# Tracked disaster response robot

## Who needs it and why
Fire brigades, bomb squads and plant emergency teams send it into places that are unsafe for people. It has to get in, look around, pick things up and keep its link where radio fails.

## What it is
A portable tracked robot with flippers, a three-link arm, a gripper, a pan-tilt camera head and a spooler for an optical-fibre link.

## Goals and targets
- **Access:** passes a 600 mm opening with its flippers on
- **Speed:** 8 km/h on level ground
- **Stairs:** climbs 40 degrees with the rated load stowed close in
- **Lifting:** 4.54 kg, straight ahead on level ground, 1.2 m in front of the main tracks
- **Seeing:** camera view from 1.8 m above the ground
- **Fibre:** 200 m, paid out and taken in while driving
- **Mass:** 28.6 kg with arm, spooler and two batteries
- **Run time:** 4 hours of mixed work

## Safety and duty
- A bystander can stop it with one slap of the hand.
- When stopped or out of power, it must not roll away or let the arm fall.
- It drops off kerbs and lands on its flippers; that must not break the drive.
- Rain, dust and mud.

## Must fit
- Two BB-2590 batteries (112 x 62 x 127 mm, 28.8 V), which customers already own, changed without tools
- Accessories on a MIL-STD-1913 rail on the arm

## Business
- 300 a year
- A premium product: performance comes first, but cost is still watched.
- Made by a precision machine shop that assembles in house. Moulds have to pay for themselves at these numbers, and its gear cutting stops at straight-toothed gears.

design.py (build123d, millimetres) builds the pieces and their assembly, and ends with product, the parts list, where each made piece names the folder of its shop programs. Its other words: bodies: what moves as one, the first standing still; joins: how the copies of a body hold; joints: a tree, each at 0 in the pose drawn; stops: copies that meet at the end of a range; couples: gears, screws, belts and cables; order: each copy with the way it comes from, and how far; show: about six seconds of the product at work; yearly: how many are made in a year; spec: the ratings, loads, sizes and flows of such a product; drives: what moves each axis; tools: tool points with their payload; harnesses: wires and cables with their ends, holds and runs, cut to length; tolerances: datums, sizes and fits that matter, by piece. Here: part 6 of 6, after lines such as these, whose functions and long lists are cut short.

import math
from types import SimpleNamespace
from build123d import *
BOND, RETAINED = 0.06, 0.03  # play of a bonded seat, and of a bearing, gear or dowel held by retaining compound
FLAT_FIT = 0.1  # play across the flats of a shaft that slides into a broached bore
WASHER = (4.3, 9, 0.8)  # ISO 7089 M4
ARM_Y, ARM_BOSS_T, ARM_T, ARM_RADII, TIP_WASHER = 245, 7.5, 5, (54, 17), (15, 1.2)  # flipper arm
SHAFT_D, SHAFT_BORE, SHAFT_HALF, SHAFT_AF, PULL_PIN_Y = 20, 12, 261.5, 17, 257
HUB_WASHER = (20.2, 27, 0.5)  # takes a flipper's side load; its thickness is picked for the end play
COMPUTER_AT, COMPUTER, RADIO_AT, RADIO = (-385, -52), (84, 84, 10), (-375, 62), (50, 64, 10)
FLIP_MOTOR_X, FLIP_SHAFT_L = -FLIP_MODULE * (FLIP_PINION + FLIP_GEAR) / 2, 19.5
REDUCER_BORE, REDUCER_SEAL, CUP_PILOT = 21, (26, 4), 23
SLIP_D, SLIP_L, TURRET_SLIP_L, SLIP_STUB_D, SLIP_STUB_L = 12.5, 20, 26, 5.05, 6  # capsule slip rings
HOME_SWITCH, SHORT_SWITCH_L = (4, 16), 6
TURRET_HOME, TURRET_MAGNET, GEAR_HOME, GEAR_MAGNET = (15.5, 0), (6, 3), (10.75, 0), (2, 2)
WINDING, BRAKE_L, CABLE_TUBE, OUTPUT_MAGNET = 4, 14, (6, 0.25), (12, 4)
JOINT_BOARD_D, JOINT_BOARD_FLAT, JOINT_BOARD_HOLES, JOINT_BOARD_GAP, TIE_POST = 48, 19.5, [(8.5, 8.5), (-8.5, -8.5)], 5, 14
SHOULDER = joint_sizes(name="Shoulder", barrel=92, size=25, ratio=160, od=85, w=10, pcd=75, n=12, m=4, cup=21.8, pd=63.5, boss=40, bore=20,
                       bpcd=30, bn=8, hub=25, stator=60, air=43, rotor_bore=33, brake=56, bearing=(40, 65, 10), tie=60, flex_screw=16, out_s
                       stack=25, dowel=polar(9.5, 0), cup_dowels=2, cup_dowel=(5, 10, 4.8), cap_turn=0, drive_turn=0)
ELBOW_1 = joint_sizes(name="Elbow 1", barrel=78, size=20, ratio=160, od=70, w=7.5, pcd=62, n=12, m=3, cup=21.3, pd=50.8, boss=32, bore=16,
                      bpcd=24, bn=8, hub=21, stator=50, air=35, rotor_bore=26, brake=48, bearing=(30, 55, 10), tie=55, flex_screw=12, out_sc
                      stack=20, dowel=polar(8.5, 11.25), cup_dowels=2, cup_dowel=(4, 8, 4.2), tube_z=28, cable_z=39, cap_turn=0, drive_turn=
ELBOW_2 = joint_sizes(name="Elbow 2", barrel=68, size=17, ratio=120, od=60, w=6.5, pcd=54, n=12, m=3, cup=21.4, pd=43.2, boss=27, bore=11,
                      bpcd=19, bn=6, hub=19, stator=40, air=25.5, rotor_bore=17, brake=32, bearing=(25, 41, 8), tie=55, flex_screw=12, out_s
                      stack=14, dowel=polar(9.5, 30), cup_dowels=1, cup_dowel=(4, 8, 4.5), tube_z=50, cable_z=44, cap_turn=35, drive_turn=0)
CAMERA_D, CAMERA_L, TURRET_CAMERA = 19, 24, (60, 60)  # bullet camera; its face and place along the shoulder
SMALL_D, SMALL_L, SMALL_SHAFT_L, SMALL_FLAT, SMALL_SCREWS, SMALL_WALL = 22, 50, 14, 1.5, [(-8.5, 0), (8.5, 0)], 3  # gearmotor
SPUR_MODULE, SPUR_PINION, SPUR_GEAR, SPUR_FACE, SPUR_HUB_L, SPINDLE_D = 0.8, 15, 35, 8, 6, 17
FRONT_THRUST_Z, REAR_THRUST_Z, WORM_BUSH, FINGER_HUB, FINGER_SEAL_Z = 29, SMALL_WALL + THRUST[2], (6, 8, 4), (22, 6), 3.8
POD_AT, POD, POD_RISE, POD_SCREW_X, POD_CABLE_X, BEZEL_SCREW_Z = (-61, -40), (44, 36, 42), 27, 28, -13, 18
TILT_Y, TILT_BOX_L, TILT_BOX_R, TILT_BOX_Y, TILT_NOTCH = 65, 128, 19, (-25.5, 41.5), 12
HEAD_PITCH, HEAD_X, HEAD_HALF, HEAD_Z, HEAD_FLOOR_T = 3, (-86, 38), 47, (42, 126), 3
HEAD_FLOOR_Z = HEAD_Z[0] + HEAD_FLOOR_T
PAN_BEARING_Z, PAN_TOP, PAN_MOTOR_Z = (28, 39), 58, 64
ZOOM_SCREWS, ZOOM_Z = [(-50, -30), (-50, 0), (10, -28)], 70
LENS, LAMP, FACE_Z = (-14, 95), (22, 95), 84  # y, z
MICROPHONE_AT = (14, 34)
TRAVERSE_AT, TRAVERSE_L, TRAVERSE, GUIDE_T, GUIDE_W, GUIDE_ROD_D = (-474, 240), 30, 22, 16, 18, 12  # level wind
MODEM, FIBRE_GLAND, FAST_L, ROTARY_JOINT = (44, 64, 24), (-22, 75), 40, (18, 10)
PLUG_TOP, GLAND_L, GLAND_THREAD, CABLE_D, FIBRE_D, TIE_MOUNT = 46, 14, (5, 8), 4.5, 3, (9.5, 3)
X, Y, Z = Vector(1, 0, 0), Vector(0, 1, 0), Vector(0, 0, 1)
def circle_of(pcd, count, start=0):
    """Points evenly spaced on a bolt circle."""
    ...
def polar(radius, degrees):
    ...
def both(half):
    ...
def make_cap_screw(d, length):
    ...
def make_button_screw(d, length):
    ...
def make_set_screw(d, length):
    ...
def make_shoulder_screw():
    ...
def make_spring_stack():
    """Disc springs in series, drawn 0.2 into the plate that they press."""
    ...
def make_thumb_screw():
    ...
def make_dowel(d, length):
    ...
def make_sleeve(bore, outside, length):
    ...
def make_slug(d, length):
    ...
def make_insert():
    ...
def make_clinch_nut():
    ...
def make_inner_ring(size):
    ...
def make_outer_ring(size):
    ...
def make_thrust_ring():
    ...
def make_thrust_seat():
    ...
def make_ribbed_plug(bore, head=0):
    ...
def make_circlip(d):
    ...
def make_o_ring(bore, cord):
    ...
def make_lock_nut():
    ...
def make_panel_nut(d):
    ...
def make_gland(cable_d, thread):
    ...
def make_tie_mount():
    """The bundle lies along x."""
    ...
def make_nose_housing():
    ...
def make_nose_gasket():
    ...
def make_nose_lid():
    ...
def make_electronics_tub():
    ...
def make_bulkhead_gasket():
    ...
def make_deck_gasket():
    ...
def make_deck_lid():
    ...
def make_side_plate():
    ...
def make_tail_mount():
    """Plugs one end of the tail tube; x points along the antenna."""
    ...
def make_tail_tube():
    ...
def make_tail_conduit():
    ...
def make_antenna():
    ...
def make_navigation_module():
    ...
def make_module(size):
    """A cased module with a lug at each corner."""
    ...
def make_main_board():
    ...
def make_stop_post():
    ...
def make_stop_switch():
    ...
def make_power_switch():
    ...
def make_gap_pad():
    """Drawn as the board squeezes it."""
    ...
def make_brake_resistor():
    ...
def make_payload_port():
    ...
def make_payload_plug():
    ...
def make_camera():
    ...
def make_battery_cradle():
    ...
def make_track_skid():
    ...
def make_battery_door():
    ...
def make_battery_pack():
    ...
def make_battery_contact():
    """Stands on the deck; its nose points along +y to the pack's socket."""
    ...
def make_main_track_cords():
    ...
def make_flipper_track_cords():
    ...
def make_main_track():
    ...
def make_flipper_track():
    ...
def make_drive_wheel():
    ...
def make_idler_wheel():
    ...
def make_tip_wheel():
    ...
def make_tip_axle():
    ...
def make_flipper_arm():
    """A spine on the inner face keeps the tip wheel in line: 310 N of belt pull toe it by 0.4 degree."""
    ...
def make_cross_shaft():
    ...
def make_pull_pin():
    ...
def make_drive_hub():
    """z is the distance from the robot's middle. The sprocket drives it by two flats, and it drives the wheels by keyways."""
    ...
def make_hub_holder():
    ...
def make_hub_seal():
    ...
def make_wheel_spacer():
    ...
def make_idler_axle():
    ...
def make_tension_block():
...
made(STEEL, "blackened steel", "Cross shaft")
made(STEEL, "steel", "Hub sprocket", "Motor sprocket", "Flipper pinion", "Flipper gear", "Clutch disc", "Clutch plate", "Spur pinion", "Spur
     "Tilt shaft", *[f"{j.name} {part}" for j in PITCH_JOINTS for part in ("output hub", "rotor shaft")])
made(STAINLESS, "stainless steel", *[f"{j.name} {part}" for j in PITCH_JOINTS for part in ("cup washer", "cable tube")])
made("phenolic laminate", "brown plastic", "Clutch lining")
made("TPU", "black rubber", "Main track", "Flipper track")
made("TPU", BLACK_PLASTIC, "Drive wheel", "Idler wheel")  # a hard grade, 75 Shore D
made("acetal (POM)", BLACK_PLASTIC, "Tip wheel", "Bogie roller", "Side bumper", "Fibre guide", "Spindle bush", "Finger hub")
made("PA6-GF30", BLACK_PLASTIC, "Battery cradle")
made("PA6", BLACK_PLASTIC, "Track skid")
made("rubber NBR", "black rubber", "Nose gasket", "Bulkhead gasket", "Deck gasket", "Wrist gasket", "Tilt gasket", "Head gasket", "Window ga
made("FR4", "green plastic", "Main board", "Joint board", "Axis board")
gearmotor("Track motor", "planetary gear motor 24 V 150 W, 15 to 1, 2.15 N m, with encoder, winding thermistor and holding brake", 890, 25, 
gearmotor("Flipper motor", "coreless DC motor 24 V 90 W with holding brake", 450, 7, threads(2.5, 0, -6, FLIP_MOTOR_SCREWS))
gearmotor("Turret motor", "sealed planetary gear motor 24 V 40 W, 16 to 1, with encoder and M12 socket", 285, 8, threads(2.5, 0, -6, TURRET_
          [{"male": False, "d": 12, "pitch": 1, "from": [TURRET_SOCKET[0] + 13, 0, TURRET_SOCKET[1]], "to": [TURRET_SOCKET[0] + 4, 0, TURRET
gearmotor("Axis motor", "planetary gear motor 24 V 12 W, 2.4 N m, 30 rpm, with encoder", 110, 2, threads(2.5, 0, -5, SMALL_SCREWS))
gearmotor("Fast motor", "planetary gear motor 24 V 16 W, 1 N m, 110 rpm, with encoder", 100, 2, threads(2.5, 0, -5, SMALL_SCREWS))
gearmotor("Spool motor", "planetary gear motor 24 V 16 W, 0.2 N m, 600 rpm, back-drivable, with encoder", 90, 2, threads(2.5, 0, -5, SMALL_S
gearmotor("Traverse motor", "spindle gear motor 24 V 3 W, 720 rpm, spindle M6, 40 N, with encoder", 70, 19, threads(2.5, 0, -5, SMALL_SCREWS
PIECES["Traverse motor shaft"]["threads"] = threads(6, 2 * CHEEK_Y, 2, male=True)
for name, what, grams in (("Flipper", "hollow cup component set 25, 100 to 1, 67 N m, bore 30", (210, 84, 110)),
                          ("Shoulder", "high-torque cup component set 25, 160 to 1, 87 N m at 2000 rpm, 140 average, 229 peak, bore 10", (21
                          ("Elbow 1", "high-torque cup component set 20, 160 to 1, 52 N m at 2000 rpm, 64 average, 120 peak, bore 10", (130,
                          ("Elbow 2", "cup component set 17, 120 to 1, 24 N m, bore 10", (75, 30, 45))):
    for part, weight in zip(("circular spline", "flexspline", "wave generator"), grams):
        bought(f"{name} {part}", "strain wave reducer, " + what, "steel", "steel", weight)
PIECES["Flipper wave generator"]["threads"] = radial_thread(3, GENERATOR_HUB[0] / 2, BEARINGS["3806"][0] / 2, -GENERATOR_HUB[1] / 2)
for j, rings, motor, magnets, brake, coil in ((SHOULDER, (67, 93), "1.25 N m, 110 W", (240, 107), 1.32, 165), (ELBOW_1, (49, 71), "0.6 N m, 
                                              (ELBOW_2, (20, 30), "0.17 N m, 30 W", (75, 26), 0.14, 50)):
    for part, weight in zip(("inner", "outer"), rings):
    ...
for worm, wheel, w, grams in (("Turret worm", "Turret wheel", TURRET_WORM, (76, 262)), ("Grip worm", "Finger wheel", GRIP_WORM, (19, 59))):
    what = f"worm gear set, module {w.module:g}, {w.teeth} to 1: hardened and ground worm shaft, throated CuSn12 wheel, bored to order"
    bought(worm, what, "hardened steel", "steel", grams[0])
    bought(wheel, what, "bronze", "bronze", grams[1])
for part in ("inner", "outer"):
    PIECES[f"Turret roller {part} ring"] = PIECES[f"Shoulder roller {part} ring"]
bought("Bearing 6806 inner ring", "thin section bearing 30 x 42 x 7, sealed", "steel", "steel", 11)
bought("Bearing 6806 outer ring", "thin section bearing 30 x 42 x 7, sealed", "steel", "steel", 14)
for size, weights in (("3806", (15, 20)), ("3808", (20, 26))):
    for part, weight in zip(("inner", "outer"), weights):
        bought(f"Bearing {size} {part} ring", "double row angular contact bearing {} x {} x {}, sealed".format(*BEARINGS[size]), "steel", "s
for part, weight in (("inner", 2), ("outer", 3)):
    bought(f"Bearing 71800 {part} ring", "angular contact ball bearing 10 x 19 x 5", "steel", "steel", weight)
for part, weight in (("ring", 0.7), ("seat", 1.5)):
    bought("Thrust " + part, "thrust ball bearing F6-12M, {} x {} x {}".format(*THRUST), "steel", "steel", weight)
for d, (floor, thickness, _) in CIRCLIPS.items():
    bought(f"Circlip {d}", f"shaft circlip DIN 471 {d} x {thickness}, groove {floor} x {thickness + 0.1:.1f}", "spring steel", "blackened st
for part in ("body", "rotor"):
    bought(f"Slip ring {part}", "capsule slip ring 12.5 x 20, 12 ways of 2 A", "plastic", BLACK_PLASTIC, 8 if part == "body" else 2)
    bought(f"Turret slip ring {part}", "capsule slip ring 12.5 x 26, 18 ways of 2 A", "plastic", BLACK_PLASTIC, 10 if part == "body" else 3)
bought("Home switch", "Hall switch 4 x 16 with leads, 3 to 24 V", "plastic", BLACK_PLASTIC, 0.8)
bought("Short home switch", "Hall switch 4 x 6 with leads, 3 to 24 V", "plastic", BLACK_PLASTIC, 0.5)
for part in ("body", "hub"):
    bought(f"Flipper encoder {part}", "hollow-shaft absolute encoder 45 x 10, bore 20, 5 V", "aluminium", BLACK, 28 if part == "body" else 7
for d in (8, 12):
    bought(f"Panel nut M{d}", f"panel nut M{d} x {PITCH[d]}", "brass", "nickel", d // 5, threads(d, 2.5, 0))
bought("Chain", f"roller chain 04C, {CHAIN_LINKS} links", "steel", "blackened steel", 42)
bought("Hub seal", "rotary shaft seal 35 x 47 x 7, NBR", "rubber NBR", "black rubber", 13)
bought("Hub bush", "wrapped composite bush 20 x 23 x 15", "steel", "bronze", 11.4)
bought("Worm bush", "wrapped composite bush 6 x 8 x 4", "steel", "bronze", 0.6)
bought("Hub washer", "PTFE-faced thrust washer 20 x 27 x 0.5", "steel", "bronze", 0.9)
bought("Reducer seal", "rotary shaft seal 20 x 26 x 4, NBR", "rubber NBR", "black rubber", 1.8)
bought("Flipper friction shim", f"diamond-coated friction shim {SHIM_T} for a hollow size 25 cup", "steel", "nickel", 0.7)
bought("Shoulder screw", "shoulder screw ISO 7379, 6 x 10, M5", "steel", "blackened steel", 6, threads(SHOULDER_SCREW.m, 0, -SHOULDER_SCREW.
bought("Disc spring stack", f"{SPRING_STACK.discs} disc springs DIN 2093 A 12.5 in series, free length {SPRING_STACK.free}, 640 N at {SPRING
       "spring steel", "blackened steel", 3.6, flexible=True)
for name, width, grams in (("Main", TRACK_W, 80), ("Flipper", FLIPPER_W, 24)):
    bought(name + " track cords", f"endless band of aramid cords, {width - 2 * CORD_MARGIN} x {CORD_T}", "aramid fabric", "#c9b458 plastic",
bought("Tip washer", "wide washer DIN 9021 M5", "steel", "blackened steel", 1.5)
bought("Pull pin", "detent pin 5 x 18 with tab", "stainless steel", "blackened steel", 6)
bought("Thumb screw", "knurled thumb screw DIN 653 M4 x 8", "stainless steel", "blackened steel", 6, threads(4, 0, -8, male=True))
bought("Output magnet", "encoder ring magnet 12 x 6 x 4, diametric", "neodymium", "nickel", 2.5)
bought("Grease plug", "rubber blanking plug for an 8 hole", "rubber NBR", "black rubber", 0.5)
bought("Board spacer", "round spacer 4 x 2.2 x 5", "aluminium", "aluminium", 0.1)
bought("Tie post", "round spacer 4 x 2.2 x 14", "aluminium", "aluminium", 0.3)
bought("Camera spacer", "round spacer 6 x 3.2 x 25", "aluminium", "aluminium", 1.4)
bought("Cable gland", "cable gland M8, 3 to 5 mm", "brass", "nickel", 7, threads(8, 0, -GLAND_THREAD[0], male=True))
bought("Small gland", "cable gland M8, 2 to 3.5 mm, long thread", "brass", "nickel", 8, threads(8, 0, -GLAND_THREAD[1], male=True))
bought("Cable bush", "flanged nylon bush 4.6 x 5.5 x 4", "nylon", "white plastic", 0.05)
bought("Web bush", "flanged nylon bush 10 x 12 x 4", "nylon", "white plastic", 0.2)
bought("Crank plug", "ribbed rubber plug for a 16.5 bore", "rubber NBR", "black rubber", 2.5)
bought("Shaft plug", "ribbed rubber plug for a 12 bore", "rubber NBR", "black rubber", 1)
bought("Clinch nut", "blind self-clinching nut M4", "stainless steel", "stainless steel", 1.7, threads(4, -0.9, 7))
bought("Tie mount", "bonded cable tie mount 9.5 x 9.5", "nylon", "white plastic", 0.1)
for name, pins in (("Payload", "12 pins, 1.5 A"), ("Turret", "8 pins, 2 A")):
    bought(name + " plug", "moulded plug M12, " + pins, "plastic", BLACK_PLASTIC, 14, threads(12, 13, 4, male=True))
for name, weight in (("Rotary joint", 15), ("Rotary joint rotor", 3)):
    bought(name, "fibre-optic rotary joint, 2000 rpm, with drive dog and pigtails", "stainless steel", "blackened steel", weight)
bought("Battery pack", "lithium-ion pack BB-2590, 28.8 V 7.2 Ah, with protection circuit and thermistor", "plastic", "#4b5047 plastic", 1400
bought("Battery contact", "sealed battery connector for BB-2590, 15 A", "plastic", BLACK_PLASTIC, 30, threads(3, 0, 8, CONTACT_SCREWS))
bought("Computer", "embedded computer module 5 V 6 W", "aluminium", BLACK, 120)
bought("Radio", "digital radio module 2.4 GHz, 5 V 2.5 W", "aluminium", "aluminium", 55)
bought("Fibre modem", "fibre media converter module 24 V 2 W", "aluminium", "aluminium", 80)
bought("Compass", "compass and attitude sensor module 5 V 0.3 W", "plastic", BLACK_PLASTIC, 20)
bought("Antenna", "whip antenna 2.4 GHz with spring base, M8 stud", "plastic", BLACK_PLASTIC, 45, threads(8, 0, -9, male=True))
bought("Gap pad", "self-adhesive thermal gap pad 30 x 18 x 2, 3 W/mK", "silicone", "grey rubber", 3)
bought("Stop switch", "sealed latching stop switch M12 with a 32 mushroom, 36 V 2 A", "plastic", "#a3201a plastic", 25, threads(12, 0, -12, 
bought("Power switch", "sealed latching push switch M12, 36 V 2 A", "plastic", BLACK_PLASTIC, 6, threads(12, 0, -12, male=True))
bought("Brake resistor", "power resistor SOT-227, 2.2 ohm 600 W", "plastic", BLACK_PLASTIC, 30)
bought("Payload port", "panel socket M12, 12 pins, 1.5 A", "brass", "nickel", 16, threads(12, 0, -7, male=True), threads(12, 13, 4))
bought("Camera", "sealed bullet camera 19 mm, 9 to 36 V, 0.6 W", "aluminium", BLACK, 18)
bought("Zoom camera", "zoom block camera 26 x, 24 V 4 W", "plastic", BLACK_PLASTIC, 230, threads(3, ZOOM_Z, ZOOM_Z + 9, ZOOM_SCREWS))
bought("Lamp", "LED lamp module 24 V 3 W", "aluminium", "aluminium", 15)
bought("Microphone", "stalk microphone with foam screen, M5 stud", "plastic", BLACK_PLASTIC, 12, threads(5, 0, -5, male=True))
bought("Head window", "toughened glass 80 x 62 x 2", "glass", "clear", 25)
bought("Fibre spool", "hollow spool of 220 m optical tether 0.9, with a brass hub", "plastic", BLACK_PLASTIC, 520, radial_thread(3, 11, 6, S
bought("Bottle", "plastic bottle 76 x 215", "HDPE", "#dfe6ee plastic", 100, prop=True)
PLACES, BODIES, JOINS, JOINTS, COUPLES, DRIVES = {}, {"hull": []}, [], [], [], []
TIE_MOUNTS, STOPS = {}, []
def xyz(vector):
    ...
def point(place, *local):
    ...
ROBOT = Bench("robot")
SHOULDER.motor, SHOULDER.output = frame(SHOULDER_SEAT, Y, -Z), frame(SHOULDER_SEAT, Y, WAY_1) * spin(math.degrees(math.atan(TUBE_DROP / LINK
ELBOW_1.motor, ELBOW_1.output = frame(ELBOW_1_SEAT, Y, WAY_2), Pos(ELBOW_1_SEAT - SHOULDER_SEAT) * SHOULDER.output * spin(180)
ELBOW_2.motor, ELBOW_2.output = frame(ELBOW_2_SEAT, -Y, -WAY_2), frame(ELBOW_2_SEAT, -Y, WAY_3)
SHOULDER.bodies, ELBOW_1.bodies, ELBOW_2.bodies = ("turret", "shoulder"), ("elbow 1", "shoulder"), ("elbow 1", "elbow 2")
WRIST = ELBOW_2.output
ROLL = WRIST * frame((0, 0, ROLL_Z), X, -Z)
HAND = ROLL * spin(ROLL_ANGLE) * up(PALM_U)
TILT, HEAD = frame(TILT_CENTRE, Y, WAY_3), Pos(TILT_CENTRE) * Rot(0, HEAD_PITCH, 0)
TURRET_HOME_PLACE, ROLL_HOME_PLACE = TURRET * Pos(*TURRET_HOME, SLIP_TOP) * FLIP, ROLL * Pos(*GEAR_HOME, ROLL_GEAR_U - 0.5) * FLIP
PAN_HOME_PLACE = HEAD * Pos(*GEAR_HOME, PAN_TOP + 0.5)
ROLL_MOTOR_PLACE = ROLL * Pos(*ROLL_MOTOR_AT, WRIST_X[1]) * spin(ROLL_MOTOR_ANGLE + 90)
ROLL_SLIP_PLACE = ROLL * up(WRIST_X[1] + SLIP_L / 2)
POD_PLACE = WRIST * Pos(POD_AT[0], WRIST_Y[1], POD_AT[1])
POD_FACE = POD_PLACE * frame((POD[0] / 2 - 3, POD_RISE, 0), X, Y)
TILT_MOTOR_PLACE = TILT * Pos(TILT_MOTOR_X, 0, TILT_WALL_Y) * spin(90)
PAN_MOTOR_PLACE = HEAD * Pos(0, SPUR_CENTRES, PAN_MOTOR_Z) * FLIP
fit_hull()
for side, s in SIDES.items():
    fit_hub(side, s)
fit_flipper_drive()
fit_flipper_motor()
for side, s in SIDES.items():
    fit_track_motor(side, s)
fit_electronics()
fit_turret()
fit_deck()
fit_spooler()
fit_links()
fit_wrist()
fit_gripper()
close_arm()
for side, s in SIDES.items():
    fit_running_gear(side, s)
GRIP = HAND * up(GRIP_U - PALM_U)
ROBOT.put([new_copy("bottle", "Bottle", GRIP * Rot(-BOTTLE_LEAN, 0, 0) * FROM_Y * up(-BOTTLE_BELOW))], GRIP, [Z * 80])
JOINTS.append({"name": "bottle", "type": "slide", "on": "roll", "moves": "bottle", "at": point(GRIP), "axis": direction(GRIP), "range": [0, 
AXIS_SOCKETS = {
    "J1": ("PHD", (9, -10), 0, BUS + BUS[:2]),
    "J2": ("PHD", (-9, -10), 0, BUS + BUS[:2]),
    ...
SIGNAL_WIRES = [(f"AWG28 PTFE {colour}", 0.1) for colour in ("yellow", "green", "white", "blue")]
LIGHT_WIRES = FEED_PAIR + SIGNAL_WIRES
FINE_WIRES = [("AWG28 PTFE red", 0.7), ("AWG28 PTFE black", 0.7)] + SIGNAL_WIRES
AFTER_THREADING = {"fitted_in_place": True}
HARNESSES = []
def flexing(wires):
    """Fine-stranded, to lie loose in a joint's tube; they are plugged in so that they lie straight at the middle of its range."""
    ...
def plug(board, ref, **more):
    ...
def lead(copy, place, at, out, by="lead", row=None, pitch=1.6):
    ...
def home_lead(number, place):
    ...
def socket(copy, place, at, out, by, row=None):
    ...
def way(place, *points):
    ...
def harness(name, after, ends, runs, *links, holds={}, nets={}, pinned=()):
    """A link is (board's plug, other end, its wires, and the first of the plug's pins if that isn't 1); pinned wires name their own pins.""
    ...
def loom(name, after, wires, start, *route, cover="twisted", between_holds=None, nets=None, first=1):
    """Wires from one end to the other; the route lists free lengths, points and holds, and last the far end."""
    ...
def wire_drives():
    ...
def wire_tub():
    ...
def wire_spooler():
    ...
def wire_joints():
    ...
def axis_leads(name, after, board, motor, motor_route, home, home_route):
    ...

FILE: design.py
def wire_link_3():
    wrist, tilt, head_board = (f"Axis board-{k}" for k in (3, 2, 1))
    axis_leads("Roll motor lead", "@roll motor", wrist, lead("Axis motor-3", ROLL_MOTOR_PLACE, (0, 0, -SMALL_L), -Z), [75, *way(WRIST, (-52, 8, -54))],
               home_lead(2, ROLL_HOME_PLACE), [115, *way(WRIST, (-55, -4, -52), (-30, -10, -62), (10, -4, -60))])
    loom("Gripper feed", "@roll motor", FINE_WIRES, plug(wrist, "J4"), 115, *way(WRIST, (-50, -2, -38), (-30, -12, -48), (5, -14, -50)), lead("Slip ring body-2", ROLL_SLIP_PLACE, (0, 0, -SLIP_L), -Z))
    loom("Pod camera lead", "@roll motor", SIGNAL_WIRES, plug(wrist, "J5"), 85, *way(WRIST, (-76, 10, -44)), *way(POD_PLACE, (POD_CABLE_X, 0, 0), (POD_CABLE_X, 16, 0)),
         lead("Camera-3", POD_FACE, (0, 0, 3 - CAMERA_L), -Z))
    coil = [(*polar(8, 90 * k), 59.5 + 0.9 * k) for k in range(6)]
    loom("Finger motor lead", "@roll spindle", FINE_WIRES, lead("Slip ring rotor-2", ROLL_SLIP_PLACE, (0, 0, SLIP_STUB_L), Z), 90, *way(ROLL, *coil),
         socket("Fast motor-1", HAND, (0, 0, -FAST_L), -Z, "JST GH 6", X), cover=None, nets=AXIS_SOCKETS["J4"][3])
    loom("Link 3 loom", "Axis board-2", LIGHT_WIRES, plug(tilt, "J1", **AFTER_THREADING), 530, *way(TILT, (116, 0, LINK_3_Y - TILT_Y)), *way(WRIST, (-108, 2, -36), (-90, 14, -43)), plug(wrist, "J2", after="@roll motor"), cover="braid")
    loom("Tilt motor lead", "Axis board-2", FINE_WIRES, plug(tilt, "J3"), 60, lead("Axis motor-2", TILT_MOTOR_PLACE, (0, -SMALL_D / 2, 5 - SMALL_L), -Y))
    loom("Tilt loom", "@head", flexing(LIGHT_WIRES), plug(tilt, "J2", after=tilt, **AFTER_THREADING), 155, *way(TILT, (68, 9, -9), (57.5, 10, -17), (48, 13.5, -21), (34, 6, -22), (10, 0, -23), (0, 0, -14)), *way(HEAD, (0, 0, 10)),
         lead("Slip ring body-1", HEAD, (0, 0, PAN_TOP - SLIP_L), -Z), cover="braid")
    loom("Head feed", "Lamp-1", LIGHT_WIRES, plug(head_board, "J1", **AFTER_THREADING), 42, *way(HEAD, (-16, 6, 68)), lead("Slip ring rotor-1", HEAD, (0, 0, PAN_TOP + SLIP_STUB_L), Z))
    axis_leads("Pan motor lead", "Lamp-1", head_board, lead("Axis motor-1", PAN_MOTOR_PLACE, (-SMALL_D / 2, 0, 5 - SMALL_L), -X), [65],
               lead("Short home switch-1", PAN_HOME_PLACE, (0, 0, SHORT_SWITCH_L), Z), [90, *way(HEAD, (-10, 36, 68), (12, 32, 68), (15, 12, 68))])
    loom("Zoom camera lead", "Zoom camera-1", SIGNAL_WIRES, plug(head_board, "J5"), 45, socket("Zoom camera-1", HEAD, (-46, LENS[0] + 21, 90), Y, "JST GH 4", X))
    ends = {"board": plug(head_board, "J4"), "camera": socket("Zoom camera-1", HEAD, (-30, LENS[0] + 21, 84), Y, "JST GH 3", X)}
    harness("Zoom control lead", "Zoom camera-1", ends, [["board", 36, "camera"]], ("board", "camera", SIGNAL_WIRES[:3], 4))  # the spare encoder pins serve as a serial line
    ends = {"board": plug(head_board, "J6"), "lamp": lead("Lamp-1", HEAD, (23, 24, 80), Y), "microphone": lead("Microphone-1", HEAD, (*MICROPHONE_AT, HEAD_Z[1] - 5), -Z)}
    runs = [["board", 95, *way(HEAD, (-40, 27, 72), (-22, 34, 76), (10, 37, 80)), "lamp"],
            {"via": ["board", 160, *way(HEAD, (-62, 24, 78), (-62, 30, 112), (-25, 34, 114), (5, 38, 104)), "microphone"], "cover": "twisted"}]
    harness("Lamp and microphone leads", "Zoom camera-1", ends, runs, ("board", "lamp", SIGNAL_WIRES[:2]), ("board", "microphone", SIGNAL_WIRES[2:], 3))


wire_drives()
wire_tub()
wire_spooler()
wire_joints()
wire_link_3()


def copies(piece, shape):
    return [place * shape for place in PLACES[piece]]


if __name__ == "__main__":
    assembly = Compound(children=[
        *copies("Nose housing", make_nose_housing()),  # Nose housing
        *copies("Camera", make_camera()),  # Camera
        *copies("Bulkhead gasket", make_bulkhead_gasket()),  # Bulkhead gasket
        *copies("Electronics tub", make_electronics_tub()),  # Electronics tub
        *copies("Cap screw M4x10", make_cap_screw(4, 10)),  # Cap screw M4x10
        *copies("Tail tube", make_tail_tube()),  # Tail tube
        *copies("Compass", make_navigation_module()),  # Compass
        *copies("Tail conduit", make_tail_conduit()),  # Tail conduit
        *copies("Tail mount", make_tail_mount()),  # Tail mount
        *copies("Antenna", make_antenna()),  # Antenna
        *copies("Side plate", make_side_plate()),  # Side plate
        *copies("Idler axle", make_idler_axle()),  # Idler axle
        *copies("Button screw M5x10", make_button_screw(5, 10)),  # Button screw M5x10
        *copies("Tension block", make_tension_block()),  # Tension block
        *copies("Button screw M4x12", make_button_screw(4, 12)),  # Button screw M4x12
        *copies("Cap screw M5x25", make_cap_screw(5, 25)),  # Cap screw M5x25
        *copies("Button screw M4x8", make_button_screw(4, 8)),  # Button screw M4x8
        *copies("Button screw M4x10", make_button_screw(4, 10)),  # Button screw M4x10
        *copies("Hub holder", make_hub_holder()),  # Hub holder
        *copies("Bearing 6806 inner ring", make_inner_ring("6806")),  # Bearing 6806 inner ring
        *copies("Bearing 6806 outer ring", make_outer_ring("6806")),  # Bearing 6806 outer ring
        *copies("Hub seal", make_hub_seal()),  # Hub seal
        *copies("O-ring 45.6x1.5", make_o_ring(45.6, 1.5)),  # O-ring 45.6x1.5
        *copies("Drive hub", make_drive_hub()),  # Drive hub
        *copies("O-ring 20x1.8", make_o_ring(20, 1.8)),  # O-ring 20x1.8
        *copies("Hub bush", make_sleeve(SHAFT_D, 23, 15)),  # Hub bush
        *copies("Hub washer", make_sleeve(*HUB_WASHER)),  # Hub washer
        *copies("Cap screw M4x14", make_cap_screw(4, 14)),  # Cap screw M4x14
        *copies("Hub sprocket", make_hub_sprocket()),  # Hub sprocket
        *copies("Circlip 30", make_circlip(30)),  # Circlip 30
        *copies("Flipper gear", make_flipper_gear()),  # Flipper gear
        *copies("Bearing 6804 inner ring", make_inner_ring("6804")),  # Bearing 6804 inner ring
        *copies("Bearing 6804 outer ring", make_outer_ring("6804")),  # Bearing 6804 outer ring
        *copies("Flipper wave generator", make_flipper_wave_generator()),  # Flipper wave generator
        *copies("Cap screw M3x16", make_cap_screw(3, 16)),  # Cap screw M3x16
        *copies("Reducer bracket", make_reducer_bracket()),  # Reducer bracket
        *copies("Reducer cover", make_reducer_cover()),  # Reducer cover
        *copies("Reducer shaft", make_reducer_shaft()),  # Reducer shaft
        *copies("Reducer seal", make_reducer_seal()),  # Reducer seal
        *copies("Bearing 3806 inner ring", make_inner_ring("3806")),  # Bearing 3806 inner ring
        *copies("Bearing 3806 outer ring", make_outer_ring("3806")),  # Bearing 3806 outer ring
        *copies("Bearing 3808 inner ring", make_inner_ring("3808")),  # Bearing 3808 inner ring
        *copies("Bearing 3808 outer ring", make_outer_ring("3808")),  # Bearing 3808 outer ring
        *copies("Button screw M4x20", make_button_screw(4, 20)),  # Button screw M4x20
        *copies("Flipper circular spline", make_circular_spline(SHOULDER)),  # Flipper circular spline
        *copies("Cap screw M4x16", make_cap_screw(4, 16)),  # Cap screw M4x16
        *copies("Dowel 5x10", make_dowel(5, 10)),  # Dowel 5x10
        *copies("Flipper flexspline", make_flexspline(SHOULDER, CUP_PILOT)),  # Flipper flexspline
        *copies("Clutch drum", make_clutch_drum()),  # Clutch drum
        *copies("Flipper friction shim", make_friction_shim(SHOULDER, CUP_PILOT)),  # Flipper friction shim
        *copies("Shoulder cup washer", make_shoulder_cup_washer()),  # Shoulder cup washer
        *copies("Clutch disc", make_clutch_disc()),  # Clutch disc
        *copies("Clutch lining", make_clutch_lining()),  # Clutch lining
        *copies("Clutch plate", make_clutch_plate()),  # Clutch plate
        *copies("Disc spring stack", make_spring_stack()),  # Disc spring stack
        *copies("Shoulder screw", make_shoulder_screw()),  # Shoulder screw
        *copies("Dowel 4x14", make_dowel(4, 14)),  # Dowel 4x14
        *copies("Sealing screw M5x16", make_button_screw(5, 16)),  # Sealing screw M5x16
        *copies("Encoder bracket", make_encoder_bracket()),  # Encoder bracket
        *copies("Flipper encoder body", make_encoder_body()),  # Flipper encoder body
        *copies("Flipper encoder hub", make_sleeve(SHAFT_D, 26, 10)),  # Flipper encoder hub
        *copies("Sealing screw M4x10", make_button_screw(4, 10)),  # Sealing screw M4x10
        *copies("Cross shaft", make_cross_shaft()),  # Cross shaft
        *copies("Dowel 6x28", make_dowel(6, 28)),  # Dowel 6x28
        *copies("Shaft plug", make_ribbed_plug(SHAFT_BORE)),  # Shaft plug
        *copies("Flipper motor bracket", make_flipper_motor_bracket()),  # Flipper motor bracket
        *copies("Flipper motor", make_flipper_motor()),  # Flipper motor
        *copies("Flipper motor shaft", make_motor_shaft(6, FLIP_SHAFT_L, FLIP_SHAFT_L - 9)),  # Flipper motor shaft
        *copies("Button screw M2.5x12", make_button_screw(2.5, 12)),  # Button screw M2.5x12
        *copies("Flipper pinion", make_flipper_pinion()),  # Flipper pinion
        *copies("Dowel 4x10", make_dowel(4, 10)),  # Dowel 4x10
        *copies("Track motor plate", make_track_motor_plate()),  # Track motor plate
        *copies("Track motor", make_track_motor()),  # Track motor
        *copies("Track motor shaft", make_track_motor_shaft()),  # Track motor shaft
        *copies("Button screw M4x14", make_button_screw(4, 14)),  # Button screw M4x14
        *copies("Motor sprocket", make_motor_sprocket()),  # Motor sprocket
        *copies("Circlip 10", make_circlip(10)),  # Circlip 10
        *copies("Chain", make_chain()),  # Chain
        *copies("Sealing screw M4x20", make_button_screw(4, 20)),  # Sealing screw M4x20
        *copies("Washer M4", make_sleeve(*WASHER)),  # Washer M4
        *copies("Tie mount", make_tie_mount()),  # Tie mount
        *copies("Brake resistor", make_brake_resistor()),  # Brake resistor
        *copies("Gap pad", make_gap_pad()),  # Gap pad
        *copies("Main board", make_main_board()),  # Main board
        *copies("Button screw M3x6", make_button_screw(3, 6)),  # Button screw M3x6
        *copies("Computer", make_module(COMPUTER)),  # Computer
        *copies("Radio", make_module(RADIO)),  # Radio
        *copies("Nose gasket", make_nose_gasket()),  # Nose gasket
        *copies("Nose lid", make_nose_lid()),  # Nose lid
        *copies("Cap screw M3x12", make_cap_screw(3, 12)),  # Cap screw M3x12
        *copies("Button screw M3x16", make_button_screw(3, 16)),  # Button screw M3x16
        *copies("Small gland", make_gland(FIBRE_D, GLAND_THREAD[1])),  # Small gland
        *copies("Turret post", make_turret_post()),  # Turret post
        *copies("Turret slip ring body", make_slip_ring_body(TURRET_SLIP_L)),  # Turret slip ring body
        *copies("Turret slip ring rotor", make_slip_ring_rotor()),  # Turret slip ring rotor
        *copies("Home switch", make_slug(*HOME_SWITCH)),  # Home switch
        *copies("Turret roller inner ring", make_roller_inner_ring(SHOULDER)),  # Turret roller inner ring
        *copies("Turret roller outer ring", make_roller_outer_ring(SHOULDER)),  # Turret roller outer ring
        *copies("Turret wheel", make_turret_wheel()),  # Turret wheel
        *copies("Shoulder housing", make_shoulder_housing()),  # Shoulder housing
        *copies("Turret plate", make_turret_plate()),  # Turret plate
        *copies("Turret magnet", make_slug(*TURRET_MAGNET)),  # Turret magnet
        *copies("Cap screw M5x12", make_cap_screw(5, 12)),  # Cap screw M5x12
        *copies("O-ring 97.6x1.5", make_o_ring(97.6, 1.5)),  # O-ring 97.6x1.5
        *copies("Arm base", make_arm_base()),  # Arm base
        *copies("Turret worm", make_turret_worm()),  # Turret worm
        *copies("Bearing 71800 inner ring", make_inner_ring("71800")),  # Bearing 71800 inner ring
        *copies("Bearing 71800 outer ring", make_outer_ring("71800")),  # Bearing 71800 outer ring
        *copies("Turret motor plate", make_turret_motor_plate()),  # Turret motor plate
        *copies("Turret motor", make_turret_motor()),  # Turret motor
        *copies("Turret motor shaft", make_turret_motor_shaft()),  # Turret motor shaft
        *copies("Cap screw M2.5x8", make_cap_screw(2.5, 8)),  # Cap screw M2.5x8
        *copies("Cap screw M2.5x12", make_cap_screw(2.5, 12)),  # Cap screw M2.5x12
        *copies("Worm cover", make_worm_cover()),  # Worm cover
        *copies("Crank plug", make_ribbed_plug(16.5, 19)),  # Crank plug
        *copies("O-ring 44x1.5", make_o_ring(44, 1.5)),  # O-ring 44x1.5
        *copies("Cap screw M6x16", make_cap_screw(6, 16)),  # Cap screw M6x16
        *copies("Turret plug", make_payload_plug()),  # Turret plug
        *copies("Deck lid", make_deck_lid()),  # Deck lid
        *copies("Clinch nut", make_clinch_nut()),  # Clinch nut
        *copies("Payload port", make_payload_port()),  # Payload port
        *copies("Stop switch", make_stop_switch()),  # Stop switch
        *copies("Stop post", make_stop_post()),  # Stop post
        *copies("Power switch", make_power_switch()),  # Power switch
        *copies("Panel nut M12", make_panel_nut(12)),  # Panel nut M12
        *copies("Battery contact", make_battery_contact()),  # Battery contact
        *copies("Button screw M3x8", make_button_screw(3, 8)),  # Button screw M3x8
        *copies("Deck gasket", make_deck_gasket()),  # Deck gasket
        *copies("Spooler cheek", make_spooler_cheek()),  # Spooler cheek
        *copies("Spool motor", make_small_motor(FAST_L, 4)),  # Spool motor
        *copies("Spool motor shaft", make_motor_shaft(4, SMALL_SHAFT_L, SMALL_SHAFT_L - SPUR_FACE)),  # Spool motor shaft
        *copies("Button screw M2.5x6", make_button_screw(2.5, 6)),  # Button screw M2.5x6
        *copies("Spool axle", make_spool_axle()),  # Spool axle
        *copies("Set screw M3x4", make_set_screw(3, 4)),  # Set screw M3x4
        *copies("Fibre spool", make_fibre_spool()),  # Fibre spool
        *copies("Set screw M3x5", make_set_screw(3, 5)),  # Set screw M3x5
        *copies("Spooler bar", make_spooler_bar()),  # Spooler bar
        *copies("Traverse motor", make_small_motor(TRAVERSE_L, 6)),  # Traverse motor
        *copies("Traverse motor shaft", make_traverse_spindle()),  # Traverse motor shaft
        *copies("Guide rod", make_guide_rod()),  # Guide rod
        *copies("Fibre guide", make_fibre_guide()),  # Fibre guide
        *copies("Fibre trumpet", make_fibre_trumpet()),  # Fibre trumpet
        *copies("Spindle bush", make_spindle_bush()),  # Spindle bush
        *copies("Bearing 688 inner ring", make_inner_ring("688")),  # Bearing 688 inner ring
        *copies("Bearing 688 outer ring", make_outer_ring("688")),  # Bearing 688 outer ring
        *copies("Spool hub", make_spool_hub()),  # Spool hub
        *copies("Cap screw M4x20", make_cap_screw(4, 20)),  # Cap screw M4x20
        *copies("Modem box floor", make_modem_box_floor()),  # Modem box floor
        *copies("Fibre modem", make_module(MODEM)),  # Fibre modem
        *copies("Modem box", make_modem_box()),  # Modem box
        *copies("Cable gland", make_gland(CABLE_D, GLAND_THREAD[0])),  # Cable gland
        *copies("Panel nut M8", make_panel_nut(8)),  # Panel nut M8
        *copies("Rotary joint", make_rotary_joint()),  # Rotary joint
        *copies("Rotary joint rotor", make_rotary_joint_rotor()),  # Rotary joint rotor
        *copies("Payload plug", make_payload_plug()),  # Payload plug
        *copies("Modem box lid", make_modem_box_lid()),  # Modem box lid
        *copies("Shoulder rotor shaft", make_shoulder_rotor_shaft()),  # Shoulder rotor shaft
        *copies("Shoulder rotor", make_rotor(SHOULDER)),  # Shoulder rotor
        *copies("Shoulder motor housing", make_shoulder_motor_housing()),  # Shoulder motor housing
        *copies("Bearing 6800 inner ring", make_inner_ring("6800")),  # Bearing 6800 inner ring
        *copies("Bearing 6800 outer ring", make_outer_ring("6800")),  # Bearing 6800 outer ring
        *copies("Shoulder stator", make_stator(SHOULDER)),  # Shoulder stator
        *copies("Shoulder motor shield", make_shoulder_motor_shield()),  # Shoulder motor shield
        *copies("Shoulder wave generator", make_wave_generator(SHOULDER)),  # Shoulder wave generator
        *copies("Shoulder brake", make_brake_body(SHOULDER)),  # Shoulder brake
        *copies("Shoulder brake disc", make_brake_disc(SHOULDER)),  # Shoulder brake disc
        *copies("Cap screw M2x16", make_cap_screw(2, 16)),  # Cap screw M2x16
        *copies("Board spacer", make_sleeve(2.2, 4, JOINT_BOARD_GAP)),  # Board spacer
        *copies("Joint board", make_joint_board()),  # Joint board
        *copies("Cap screw M2x10", make_cap_screw(2, 10)),  # Cap screw M2x10
        *copies("Tie post", make_sleeve(2.2, 4, TIE_POST)),  # Tie post

        *copies("Cap screw M2x25", make_cap_screw(2, 25)),  # Cap screw M2x25
        *copies("Shoulder output hub", make_shoulder_output_hub()),  # Shoulder output hub
        *copies("Shoulder roller inner ring", make_roller_inner_ring(SHOULDER)),  # Shoulder roller inner ring
        *copies("Shoulder roller outer ring", make_roller_outer_ring(SHOULDER)),  # Shoulder roller outer ring
        *copies("Dowel 3x8", make_dowel(3, 8)),  # Dowel 3x8
        *copies("Shoulder cup housing", make_shoulder_cup_housing()),  # Shoulder cup housing
        *copies("O-ring 83.6x1.5", make_o_ring(83.6, 1.5)),  # O-ring 83.6x1.5
        *copies("Shoulder bearing housing", make_shoulder_bearing_housing()),  # Shoulder bearing housing
        *copies("Shoulder friction shim", make_friction_shim(SHOULDER)),  # Shoulder friction shim
        *copies("Shoulder flexspline", make_flexspline(SHOULDER)),  # Shoulder flexspline
        *copies("Shoulder cable tube", make_shoulder_cable_tube()),  # Shoulder cable tube
        *copies("Shoulder circular spline", make_circular_spline(SHOULDER)),  # Shoulder circular spline
        *copies("Output magnet", make_sleeve(CABLE_TUBE[0] + RETAINED, *OUTPUT_MAGNET)),  # Output magnet
        *copies("Cable bush", make_flanged_bush(4.6, 5.5, 7.5)),  # Cable bush
        *copies("Shoulder output shim", make_output_shim(SHOULDER)),  # Shoulder output shim
        *copies("Cap screw M4x60", make_cap_screw(4, 60)),  # Cap screw M4x60
        *copies("Link 1 root", make_link_1_root()),  # Link 1 root
        *copies("Grease plug", make_grease_plug()),  # Grease plug
        *copies("Link 1 tube", make_link_1_tube()),  # Link 1 tube
        *copies("Link 1 collar", make_link_1_collar()),  # Link 1 collar
        *copies("Link 1 end", make_link_1_end()),  # Link 1 end
        *copies("Web bush", make_flanged_bush(10, 12, 13)),  # Web bush
        *copies("Link 2 root", make_link_2_root()),  # Link 2 root
        *copies("Link 2 tube", make_link_2_tube()),  # Link 2 tube
        *copies("Link 2 collar", make_link_2_collar()),  # Link 2 collar
        *copies("Link 2 end", make_link_2_end()),  # Link 2 end
        *copies("Elbow 1 rotor shaft", make_elbow_1_rotor_shaft()),  # Elbow 1 rotor shaft
        *copies("Elbow 1 rotor", make_rotor(ELBOW_1)),  # Elbow 1 rotor
        *copies("Elbow 1 motor housing", make_elbow_1_motor_housing()),  # Elbow 1 motor housing
        *copies("Elbow 1 stator", make_stator(ELBOW_1)),  # Elbow 1 stator
        *copies("Elbow 1 motor shield", make_elbow_1_motor_shield()),  # Elbow 1 motor shield
        *copies("Elbow 1 wave generator", make_wave_generator(ELBOW_1)),  # Elbow 1 wave generator
        *copies("Elbow 1 brake", make_brake_body(ELBOW_1)),  # Elbow 1 brake
        *copies("Elbow 1 brake disc", make_brake_disc(ELBOW_1)),  # Elbow 1 brake disc
        *copies("Elbow 1 output hub", make_elbow_1_output_hub()),  # Elbow 1 output hub
        *copies("Elbow 1 roller inner ring", make_roller_inner_ring(ELBOW_1)),  # Elbow 1 roller inner ring
        *copies("Elbow 1 roller outer ring", make_roller_outer_ring(ELBOW_1)),  # Elbow 1 roller outer ring
        *copies("Elbow 1 cup housing", make_elbow_1_cup_housing()),  # Elbow 1 cup housing
        *copies("O-ring 68.6x1.5", make_o_ring(68.6, 1.5)),  # O-ring 68.6x1.5
        *copies("Elbow 1 bearing housing", make_elbow_1_bearing_housing()),  # Elbow 1 bearing housing
        *copies("Dowel 4x8", make_dowel(4, 8)),  # Dowel 4x8
        *copies("Elbow 1 friction shim", make_friction_shim(ELBOW_1)),  # Elbow 1 friction shim
        *copies("Elbow 1 flexspline", make_flexspline(ELBOW_1)),  # Elbow 1 flexspline
        *copies("Elbow 1 cup washer", make_elbow_1_cup_washer()),  # Elbow 1 cup washer
        *copies("Elbow 1 cable tube", make_elbow_1_cable_tube()),  # Elbow 1 cable tube
        *copies("Elbow 1 circular spline", make_circular_spline(ELBOW_1)),  # Elbow 1 circular spline
        *copies("Elbow 1 output shim", make_output_shim(ELBOW_1)),  # Elbow 1 output shim
        *copies("Cap screw M3x55", make_cap_screw(3, 55)),  # Cap screw M3x55
        *copies("Elbow 2 rotor shaft", make_elbow_2_rotor_shaft()),  # Elbow 2 rotor shaft
        *copies("Elbow 2 rotor", make_rotor(ELBOW_2)),  # Elbow 2 rotor
        *copies("Elbow 2 motor housing", make_elbow_2_motor_housing()),  # Elbow 2 motor housing
        *copies("Elbow 2 stator", make_stator(ELBOW_2)),  # Elbow 2 stator
        *copies("Elbow 2 motor shield", make_elbow_2_motor_shield()),  # Elbow 2 motor shield
        *copies("Elbow 2 wave generator", make_wave_generator(ELBOW_2)),  # Elbow 2 wave generator
        *copies("Elbow 2 brake", make_brake_body(ELBOW_2)),  # Elbow 2 brake
        *copies("Elbow 2 brake disc", make_brake_disc(ELBOW_2)),  # Elbow 2 brake disc
        *copies("Elbow 2 output hub", make_elbow_2_output_hub()),  # Elbow 2 output hub
        *copies("Elbow 2 roller inner ring", make_roller_inner_ring(ELBOW_2)),  # Elbow 2 roller inner ring
        *copies("Elbow 2 roller outer ring", make_roller_outer_ring(ELBOW_2)),  # Elbow 2 roller outer ring
        *copies("Elbow 2 cup housing", make_elbow_2_cup_housing()),  # Elbow 2 cup housing
        *copies("O-ring 58.6x1.5", make_o_ring(58.6, 1.5)),  # O-ring 58.6x1.5
        *copies("Elbow 2 bearing housing", make_elbow_2_bearing_housing()),  # Elbow 2 bearing housing
        *copies("Elbow 2 friction shim", make_friction_shim(ELBOW_2)),  # Elbow 2 friction shim
        *copies("Elbow 2 flexspline", make_flexspline(ELBOW_2)),  # Elbow 2 flexspline
        *copies("Elbow 2 cup washer", make_elbow_2_cup_washer()),  # Elbow 2 cup washer
        *copies("Elbow 2 cable tube", make_elbow_2_cable_tube()),  # Elbow 2 cable tube
        *copies("Elbow 2 circular spline", make_circular_spline(ELBOW_2)),  # Elbow 2 circular spline
        *copies("Elbow 2 output shim", make_output_shim(ELBOW_2)),  # Elbow 2 output shim
        *copies("Elbow 1 cap", make_elbow_1_cap()),  # Elbow 1 cap
        *copies("O-ring 70.6x1.5", make_o_ring(70.6, 1.5)),  # O-ring 70.6x1.5
        *copies("Wrist housing", make_wrist_housing()),  # Wrist housing
        *copies("Link 3 tube", make_link_3_tube()),  # Link 3 tube
        *copies("Link 3 collar", make_link_3_collar()),  # Link 3 collar
        *copies("Tilt box", make_tilt_box()),  # Tilt box
        *copies("Rail clamp", make_rail_clamp()),  # Rail clamp
        *copies("Accessory rail", make_accessory_rail()),  # Accessory rail
        *copies("Bearing 6803 inner ring", make_inner_ring("6803")),  # Bearing 6803 inner ring
        *copies("Bearing 6803 outer ring", make_outer_ring("6803")),  # Bearing 6803 outer ring
        *copies("Neck", make_neck()),  # Neck
        *copies("O-ring 26x1.5", make_o_ring(26, 1.5)),  # O-ring 26x1.5
        *copies("Head floor", make_head_floor()),  # Head floor
        *copies("Axis board", make_axis_board()),  # Axis board
        *copies("Cap screw M2x6", make_cap_screw(2, 6)),  # Cap screw M2x6
        *copies("Spur gear", make_spur_gear()),  # Spur gear
        *copies("Gear magnet", make_slug(*GEAR_MAGNET)),  # Gear magnet
        *copies("Slip ring body", make_slip_ring_body(SLIP_L)),  # Slip ring body
        *copies("Slip ring rotor", make_slip_ring_rotor()),  # Slip ring rotor
        *copies("Pan bracket", make_pan_bracket()),  # Pan bracket
        *copies("Short home switch", make_slug(HOME_SWITCH[0], SHORT_SWITCH_L)),  # Short home switch
        *copies("Axis motor", make_small_motor(SMALL_L, 6)),  # Axis motor
        *copies("Axis motor shaft", make_motor_shaft(6, SMALL_SHAFT_L, SMALL_SHAFT_L - SPUR_FACE)),  # Axis motor shaft
        *copies("Spur pinion", make_spur_pinion()),  # Spur pinion
        *copies("Sealing screw M3x8", make_button_screw(3, 8)),  # Sealing screw M3x8
        *copies("Lamp", make_lamp()),  # Lamp
        *copies("Camera spacer", make_sleeve(3.2, 6, ZOOM_Z - HEAD_FLOOR_Z)),  # Camera spacer
        *copies("Zoom camera", make_zoom_camera()),  # Zoom camera
        *copies("Sealing screw M3x35", make_button_screw(3, 35)),  # Sealing screw M3x35
        *copies("Head hood", make_head_hood()),  # Head hood
        *copies("Window gasket", make_window_gasket()),  # Window gasket
        *copies("Head window", make_head_window()),  # Head window
        *copies("Head bezel", make_head_bezel()),  # Head bezel
        *copies("Button screw M2.5x8", make_button_screw(2.5, 8)),  # Button screw M2.5x8
        *copies("Microphone", make_microphone()),  # Microphone
        *copies("Head gasket", make_head_gasket()),  # Head gasket
        *copies("Button screw M3x10", make_button_screw(3, 10)),  # Button screw M3x10
        *copies("Tilt shaft", make_tilt_shaft()),  # Tilt shaft
        *copies("Set screw M4x5", make_set_screw(4, 5)),  # Set screw M4x5
        *copies("Circlip 17", make_circlip(17)),  # Circlip 17
        *copies("Dowel 6x22", make_dowel(6, 22)),  # Dowel 6x22
        *copies("Idler gear", make_idler_gear()),  # Idler gear
        *copies("Bearing 686 inner ring", make_inner_ring("686")),  # Bearing 686 inner ring
        *copies("Bearing 686 outer ring", make_outer_ring("686")),  # Bearing 686 outer ring
        *copies("Tilt gasket", make_tilt_gasket()),  # Tilt gasket
        *copies("Tilt cover", make_tilt_cover()),  # Tilt cover
        *copies("Camera pod", make_camera_pod()),  # Camera pod
        *copies("Pod bezel", make_pod_bezel()),  # Pod bezel
        *copies("Roll plate", make_roll_plate()),  # Roll plate
        *copies("Roll housing", make_roll_housing()),  # Roll housing
        *copies("Roll spindle", make_roll_spindle()),  # Roll spindle
        *copies("O-ring 57.6x1.5", make_o_ring(57.6, 1.5)),  # O-ring 57.6x1.5
        *copies("Button screw M3x5", make_button_screw(3, 5)),  # Button screw M3x5
        *copies("Palm", make_palm()),  # Palm
        *copies("Fast motor", make_small_motor(FAST_L, 4)),  # Fast motor
        *copies("Fast motor shaft", make_motor_shaft(4, SMALL_SHAFT_L, SMALL_SHAFT_L - SPUR_FACE)),  # Fast motor shaft
        *copies("Grip worm", make_grip_worm()),  # Grip worm
        *copies("Gripper case", make_gripper_case()),  # Gripper case
        *copies("Worm bush", make_sleeve(*WORM_BUSH)),  # Worm bush
        *copies("Finger hub", make_finger_hub()),  # Finger hub
        *copies("O-ring 19.6x1.5", make_o_ring(19.6, 1.5)),  # O-ring 19.6x1.5
        *copies("Dowel 6x32", make_dowel(6, 32)),  # Dowel 6x32
        *copies("Dowel 3x32", make_dowel(3, 32)),  # Dowel 3x32
        *copies("Finger plate", make_finger_plate()),  # Finger plate
        *copies("Finger wheel", make_finger_wheel()),  # Finger wheel
        *copies("Finger block", make_finger_block()),  # Finger block
        *copies("Finger pad", make_finger_pad()),  # Finger pad
        *copies("Thrust ring", make_thrust_ring()),  # Thrust ring
        *copies("Thrust seat", make_thrust_seat()),  # Thrust seat
        *copies("Shoulder cap", make_shoulder_cap()),  # Shoulder cap
        *copies("O-ring 84.6x1.5", make_o_ring(84.6, 1.5)),  # O-ring 84.6x1.5
        *copies("Elbow 2 cap", make_elbow_2_cap()),  # Elbow 2 cap
        *copies("O-ring 60.6x1.5", make_o_ring(60.6, 1.5)),  # O-ring 60.6x1.5
        *copies("Wrist gasket", make_wrist_gasket()),  # Wrist gasket
        *copies("Wrist cover", make_wrist_cover()),  # Wrist cover
        *copies("Battery cradle", make_battery_cradle()),  # Battery cradle
        *copies("Track skid", make_track_skid()),  # Track skid
        *copies("Threaded insert", make_insert()),  # Threaded insert
        *copies("Lock nut", make_lock_nut()),  # Lock nut
        *copies("Side bumper", make_side_bumper()),  # Side bumper
        *copies("Cap screw M4x40", make_cap_screw(4, 40)),  # Cap screw M4x40
        *copies("Bogie roller", make_bogie_roller()),  # Bogie roller
        *copies("Bogie pin", make_bogie_pin()),  # Bogie pin
        *copies("Cap screw M5x30", make_cap_screw(5, 30)),  # Cap screw M5x30
        *copies("Idler wheel", make_idler_wheel()),  # Idler wheel
        *copies("Circlip 20", make_circlip(20)),  # Circlip 20
        *copies("Drive wheel", make_drive_wheel()),  # Drive wheel
        *copies("Main track cords", make_main_track_cords()),  # Main track cords
        *copies("Main track", make_main_track()),  # Main track
        *copies("Wheel spacer", make_wheel_spacer()),  # Wheel spacer
        *copies("Tip wheel", make_tip_wheel()),  # Tip wheel
        *copies("Tip axle", make_tip_axle()),  # Tip axle
        *copies("Flipper arm", make_flipper_arm()),  # Flipper arm
        *copies("Tip washer", make_sleeve(5.3, *TIP_WASHER)),  # Tip washer
        *copies("Button screw M5x20", make_button_screw(5, 20)),  # Button screw M5x20
        *copies("Pull pin", make_pull_pin()),  # Pull pin
        *copies("Flipper track cords", make_flipper_track_cords()),  # Flipper track cords
        *copies("Flipper track", make_flipper_track()),  # Flipper track
        *copies("Battery pack", make_battery_pack()),  # Battery pack
        *copies("Battery door", make_battery_door()),  # Battery door
        *copies("Thumb screw", make_thumb_screw()),  # Thumb screw
        *copies("Bottle", make_bottle()),  # Bottle
    ])

product = {
    "name": "Tracked disaster response robot with a three-link arm",
    "yearly": 300,
    "pieces": PIECES,
    "bodies": BODIES,
    "joins": JOINS,
    "joints": JOINTS,
    "stops": STOPS,
    "couples": COUPLES,
    "drives": DRIVES,
    "tools": [{"on": "Palm-1", "at": point(GRIP), "payload_kg": 4.54}],
    "order": ROBOT.steps,
    "harnesses": HARNESSES,
    # the cross shaft's hexagons set the flippers' play, and each flat is gauged
    "tolerances": {"Cross shaft": {"features": [{"at": xyz((x, y, z)), "place": 0.04} for z in both(ARM_Y + 5) for x, y in circle_of(SHAFT_AF - FLAT_FIT, 6, 30)]}},
    "show": [
        {"move": {"right track": 360, "left track": 360, "spool": -360, "traverse spindle": 324, "flippers": -42}, "seconds": 1.3, "steady": True},
        {"move": {"shoulder": 55, "elbow 1": 110, "elbow 2": 75, "tilt": -20, "roll": -200}, "seconds": 1.8},
        {"move": {"turret": -40, "pan": 70}, "seconds": 1},
        {"move": {"turret": 0, "pan": 0, "roll": -110, "shoulder": 76, "elbow 1": 29, "elbow 2": 14, "tilt": -25}, "seconds": 1.8},
        {"move": {"finger": 50}, "seconds": 0.7},
    ],
    "spec": {"grams": 28600, "volts": 28.8, "run_hours": 4},
}
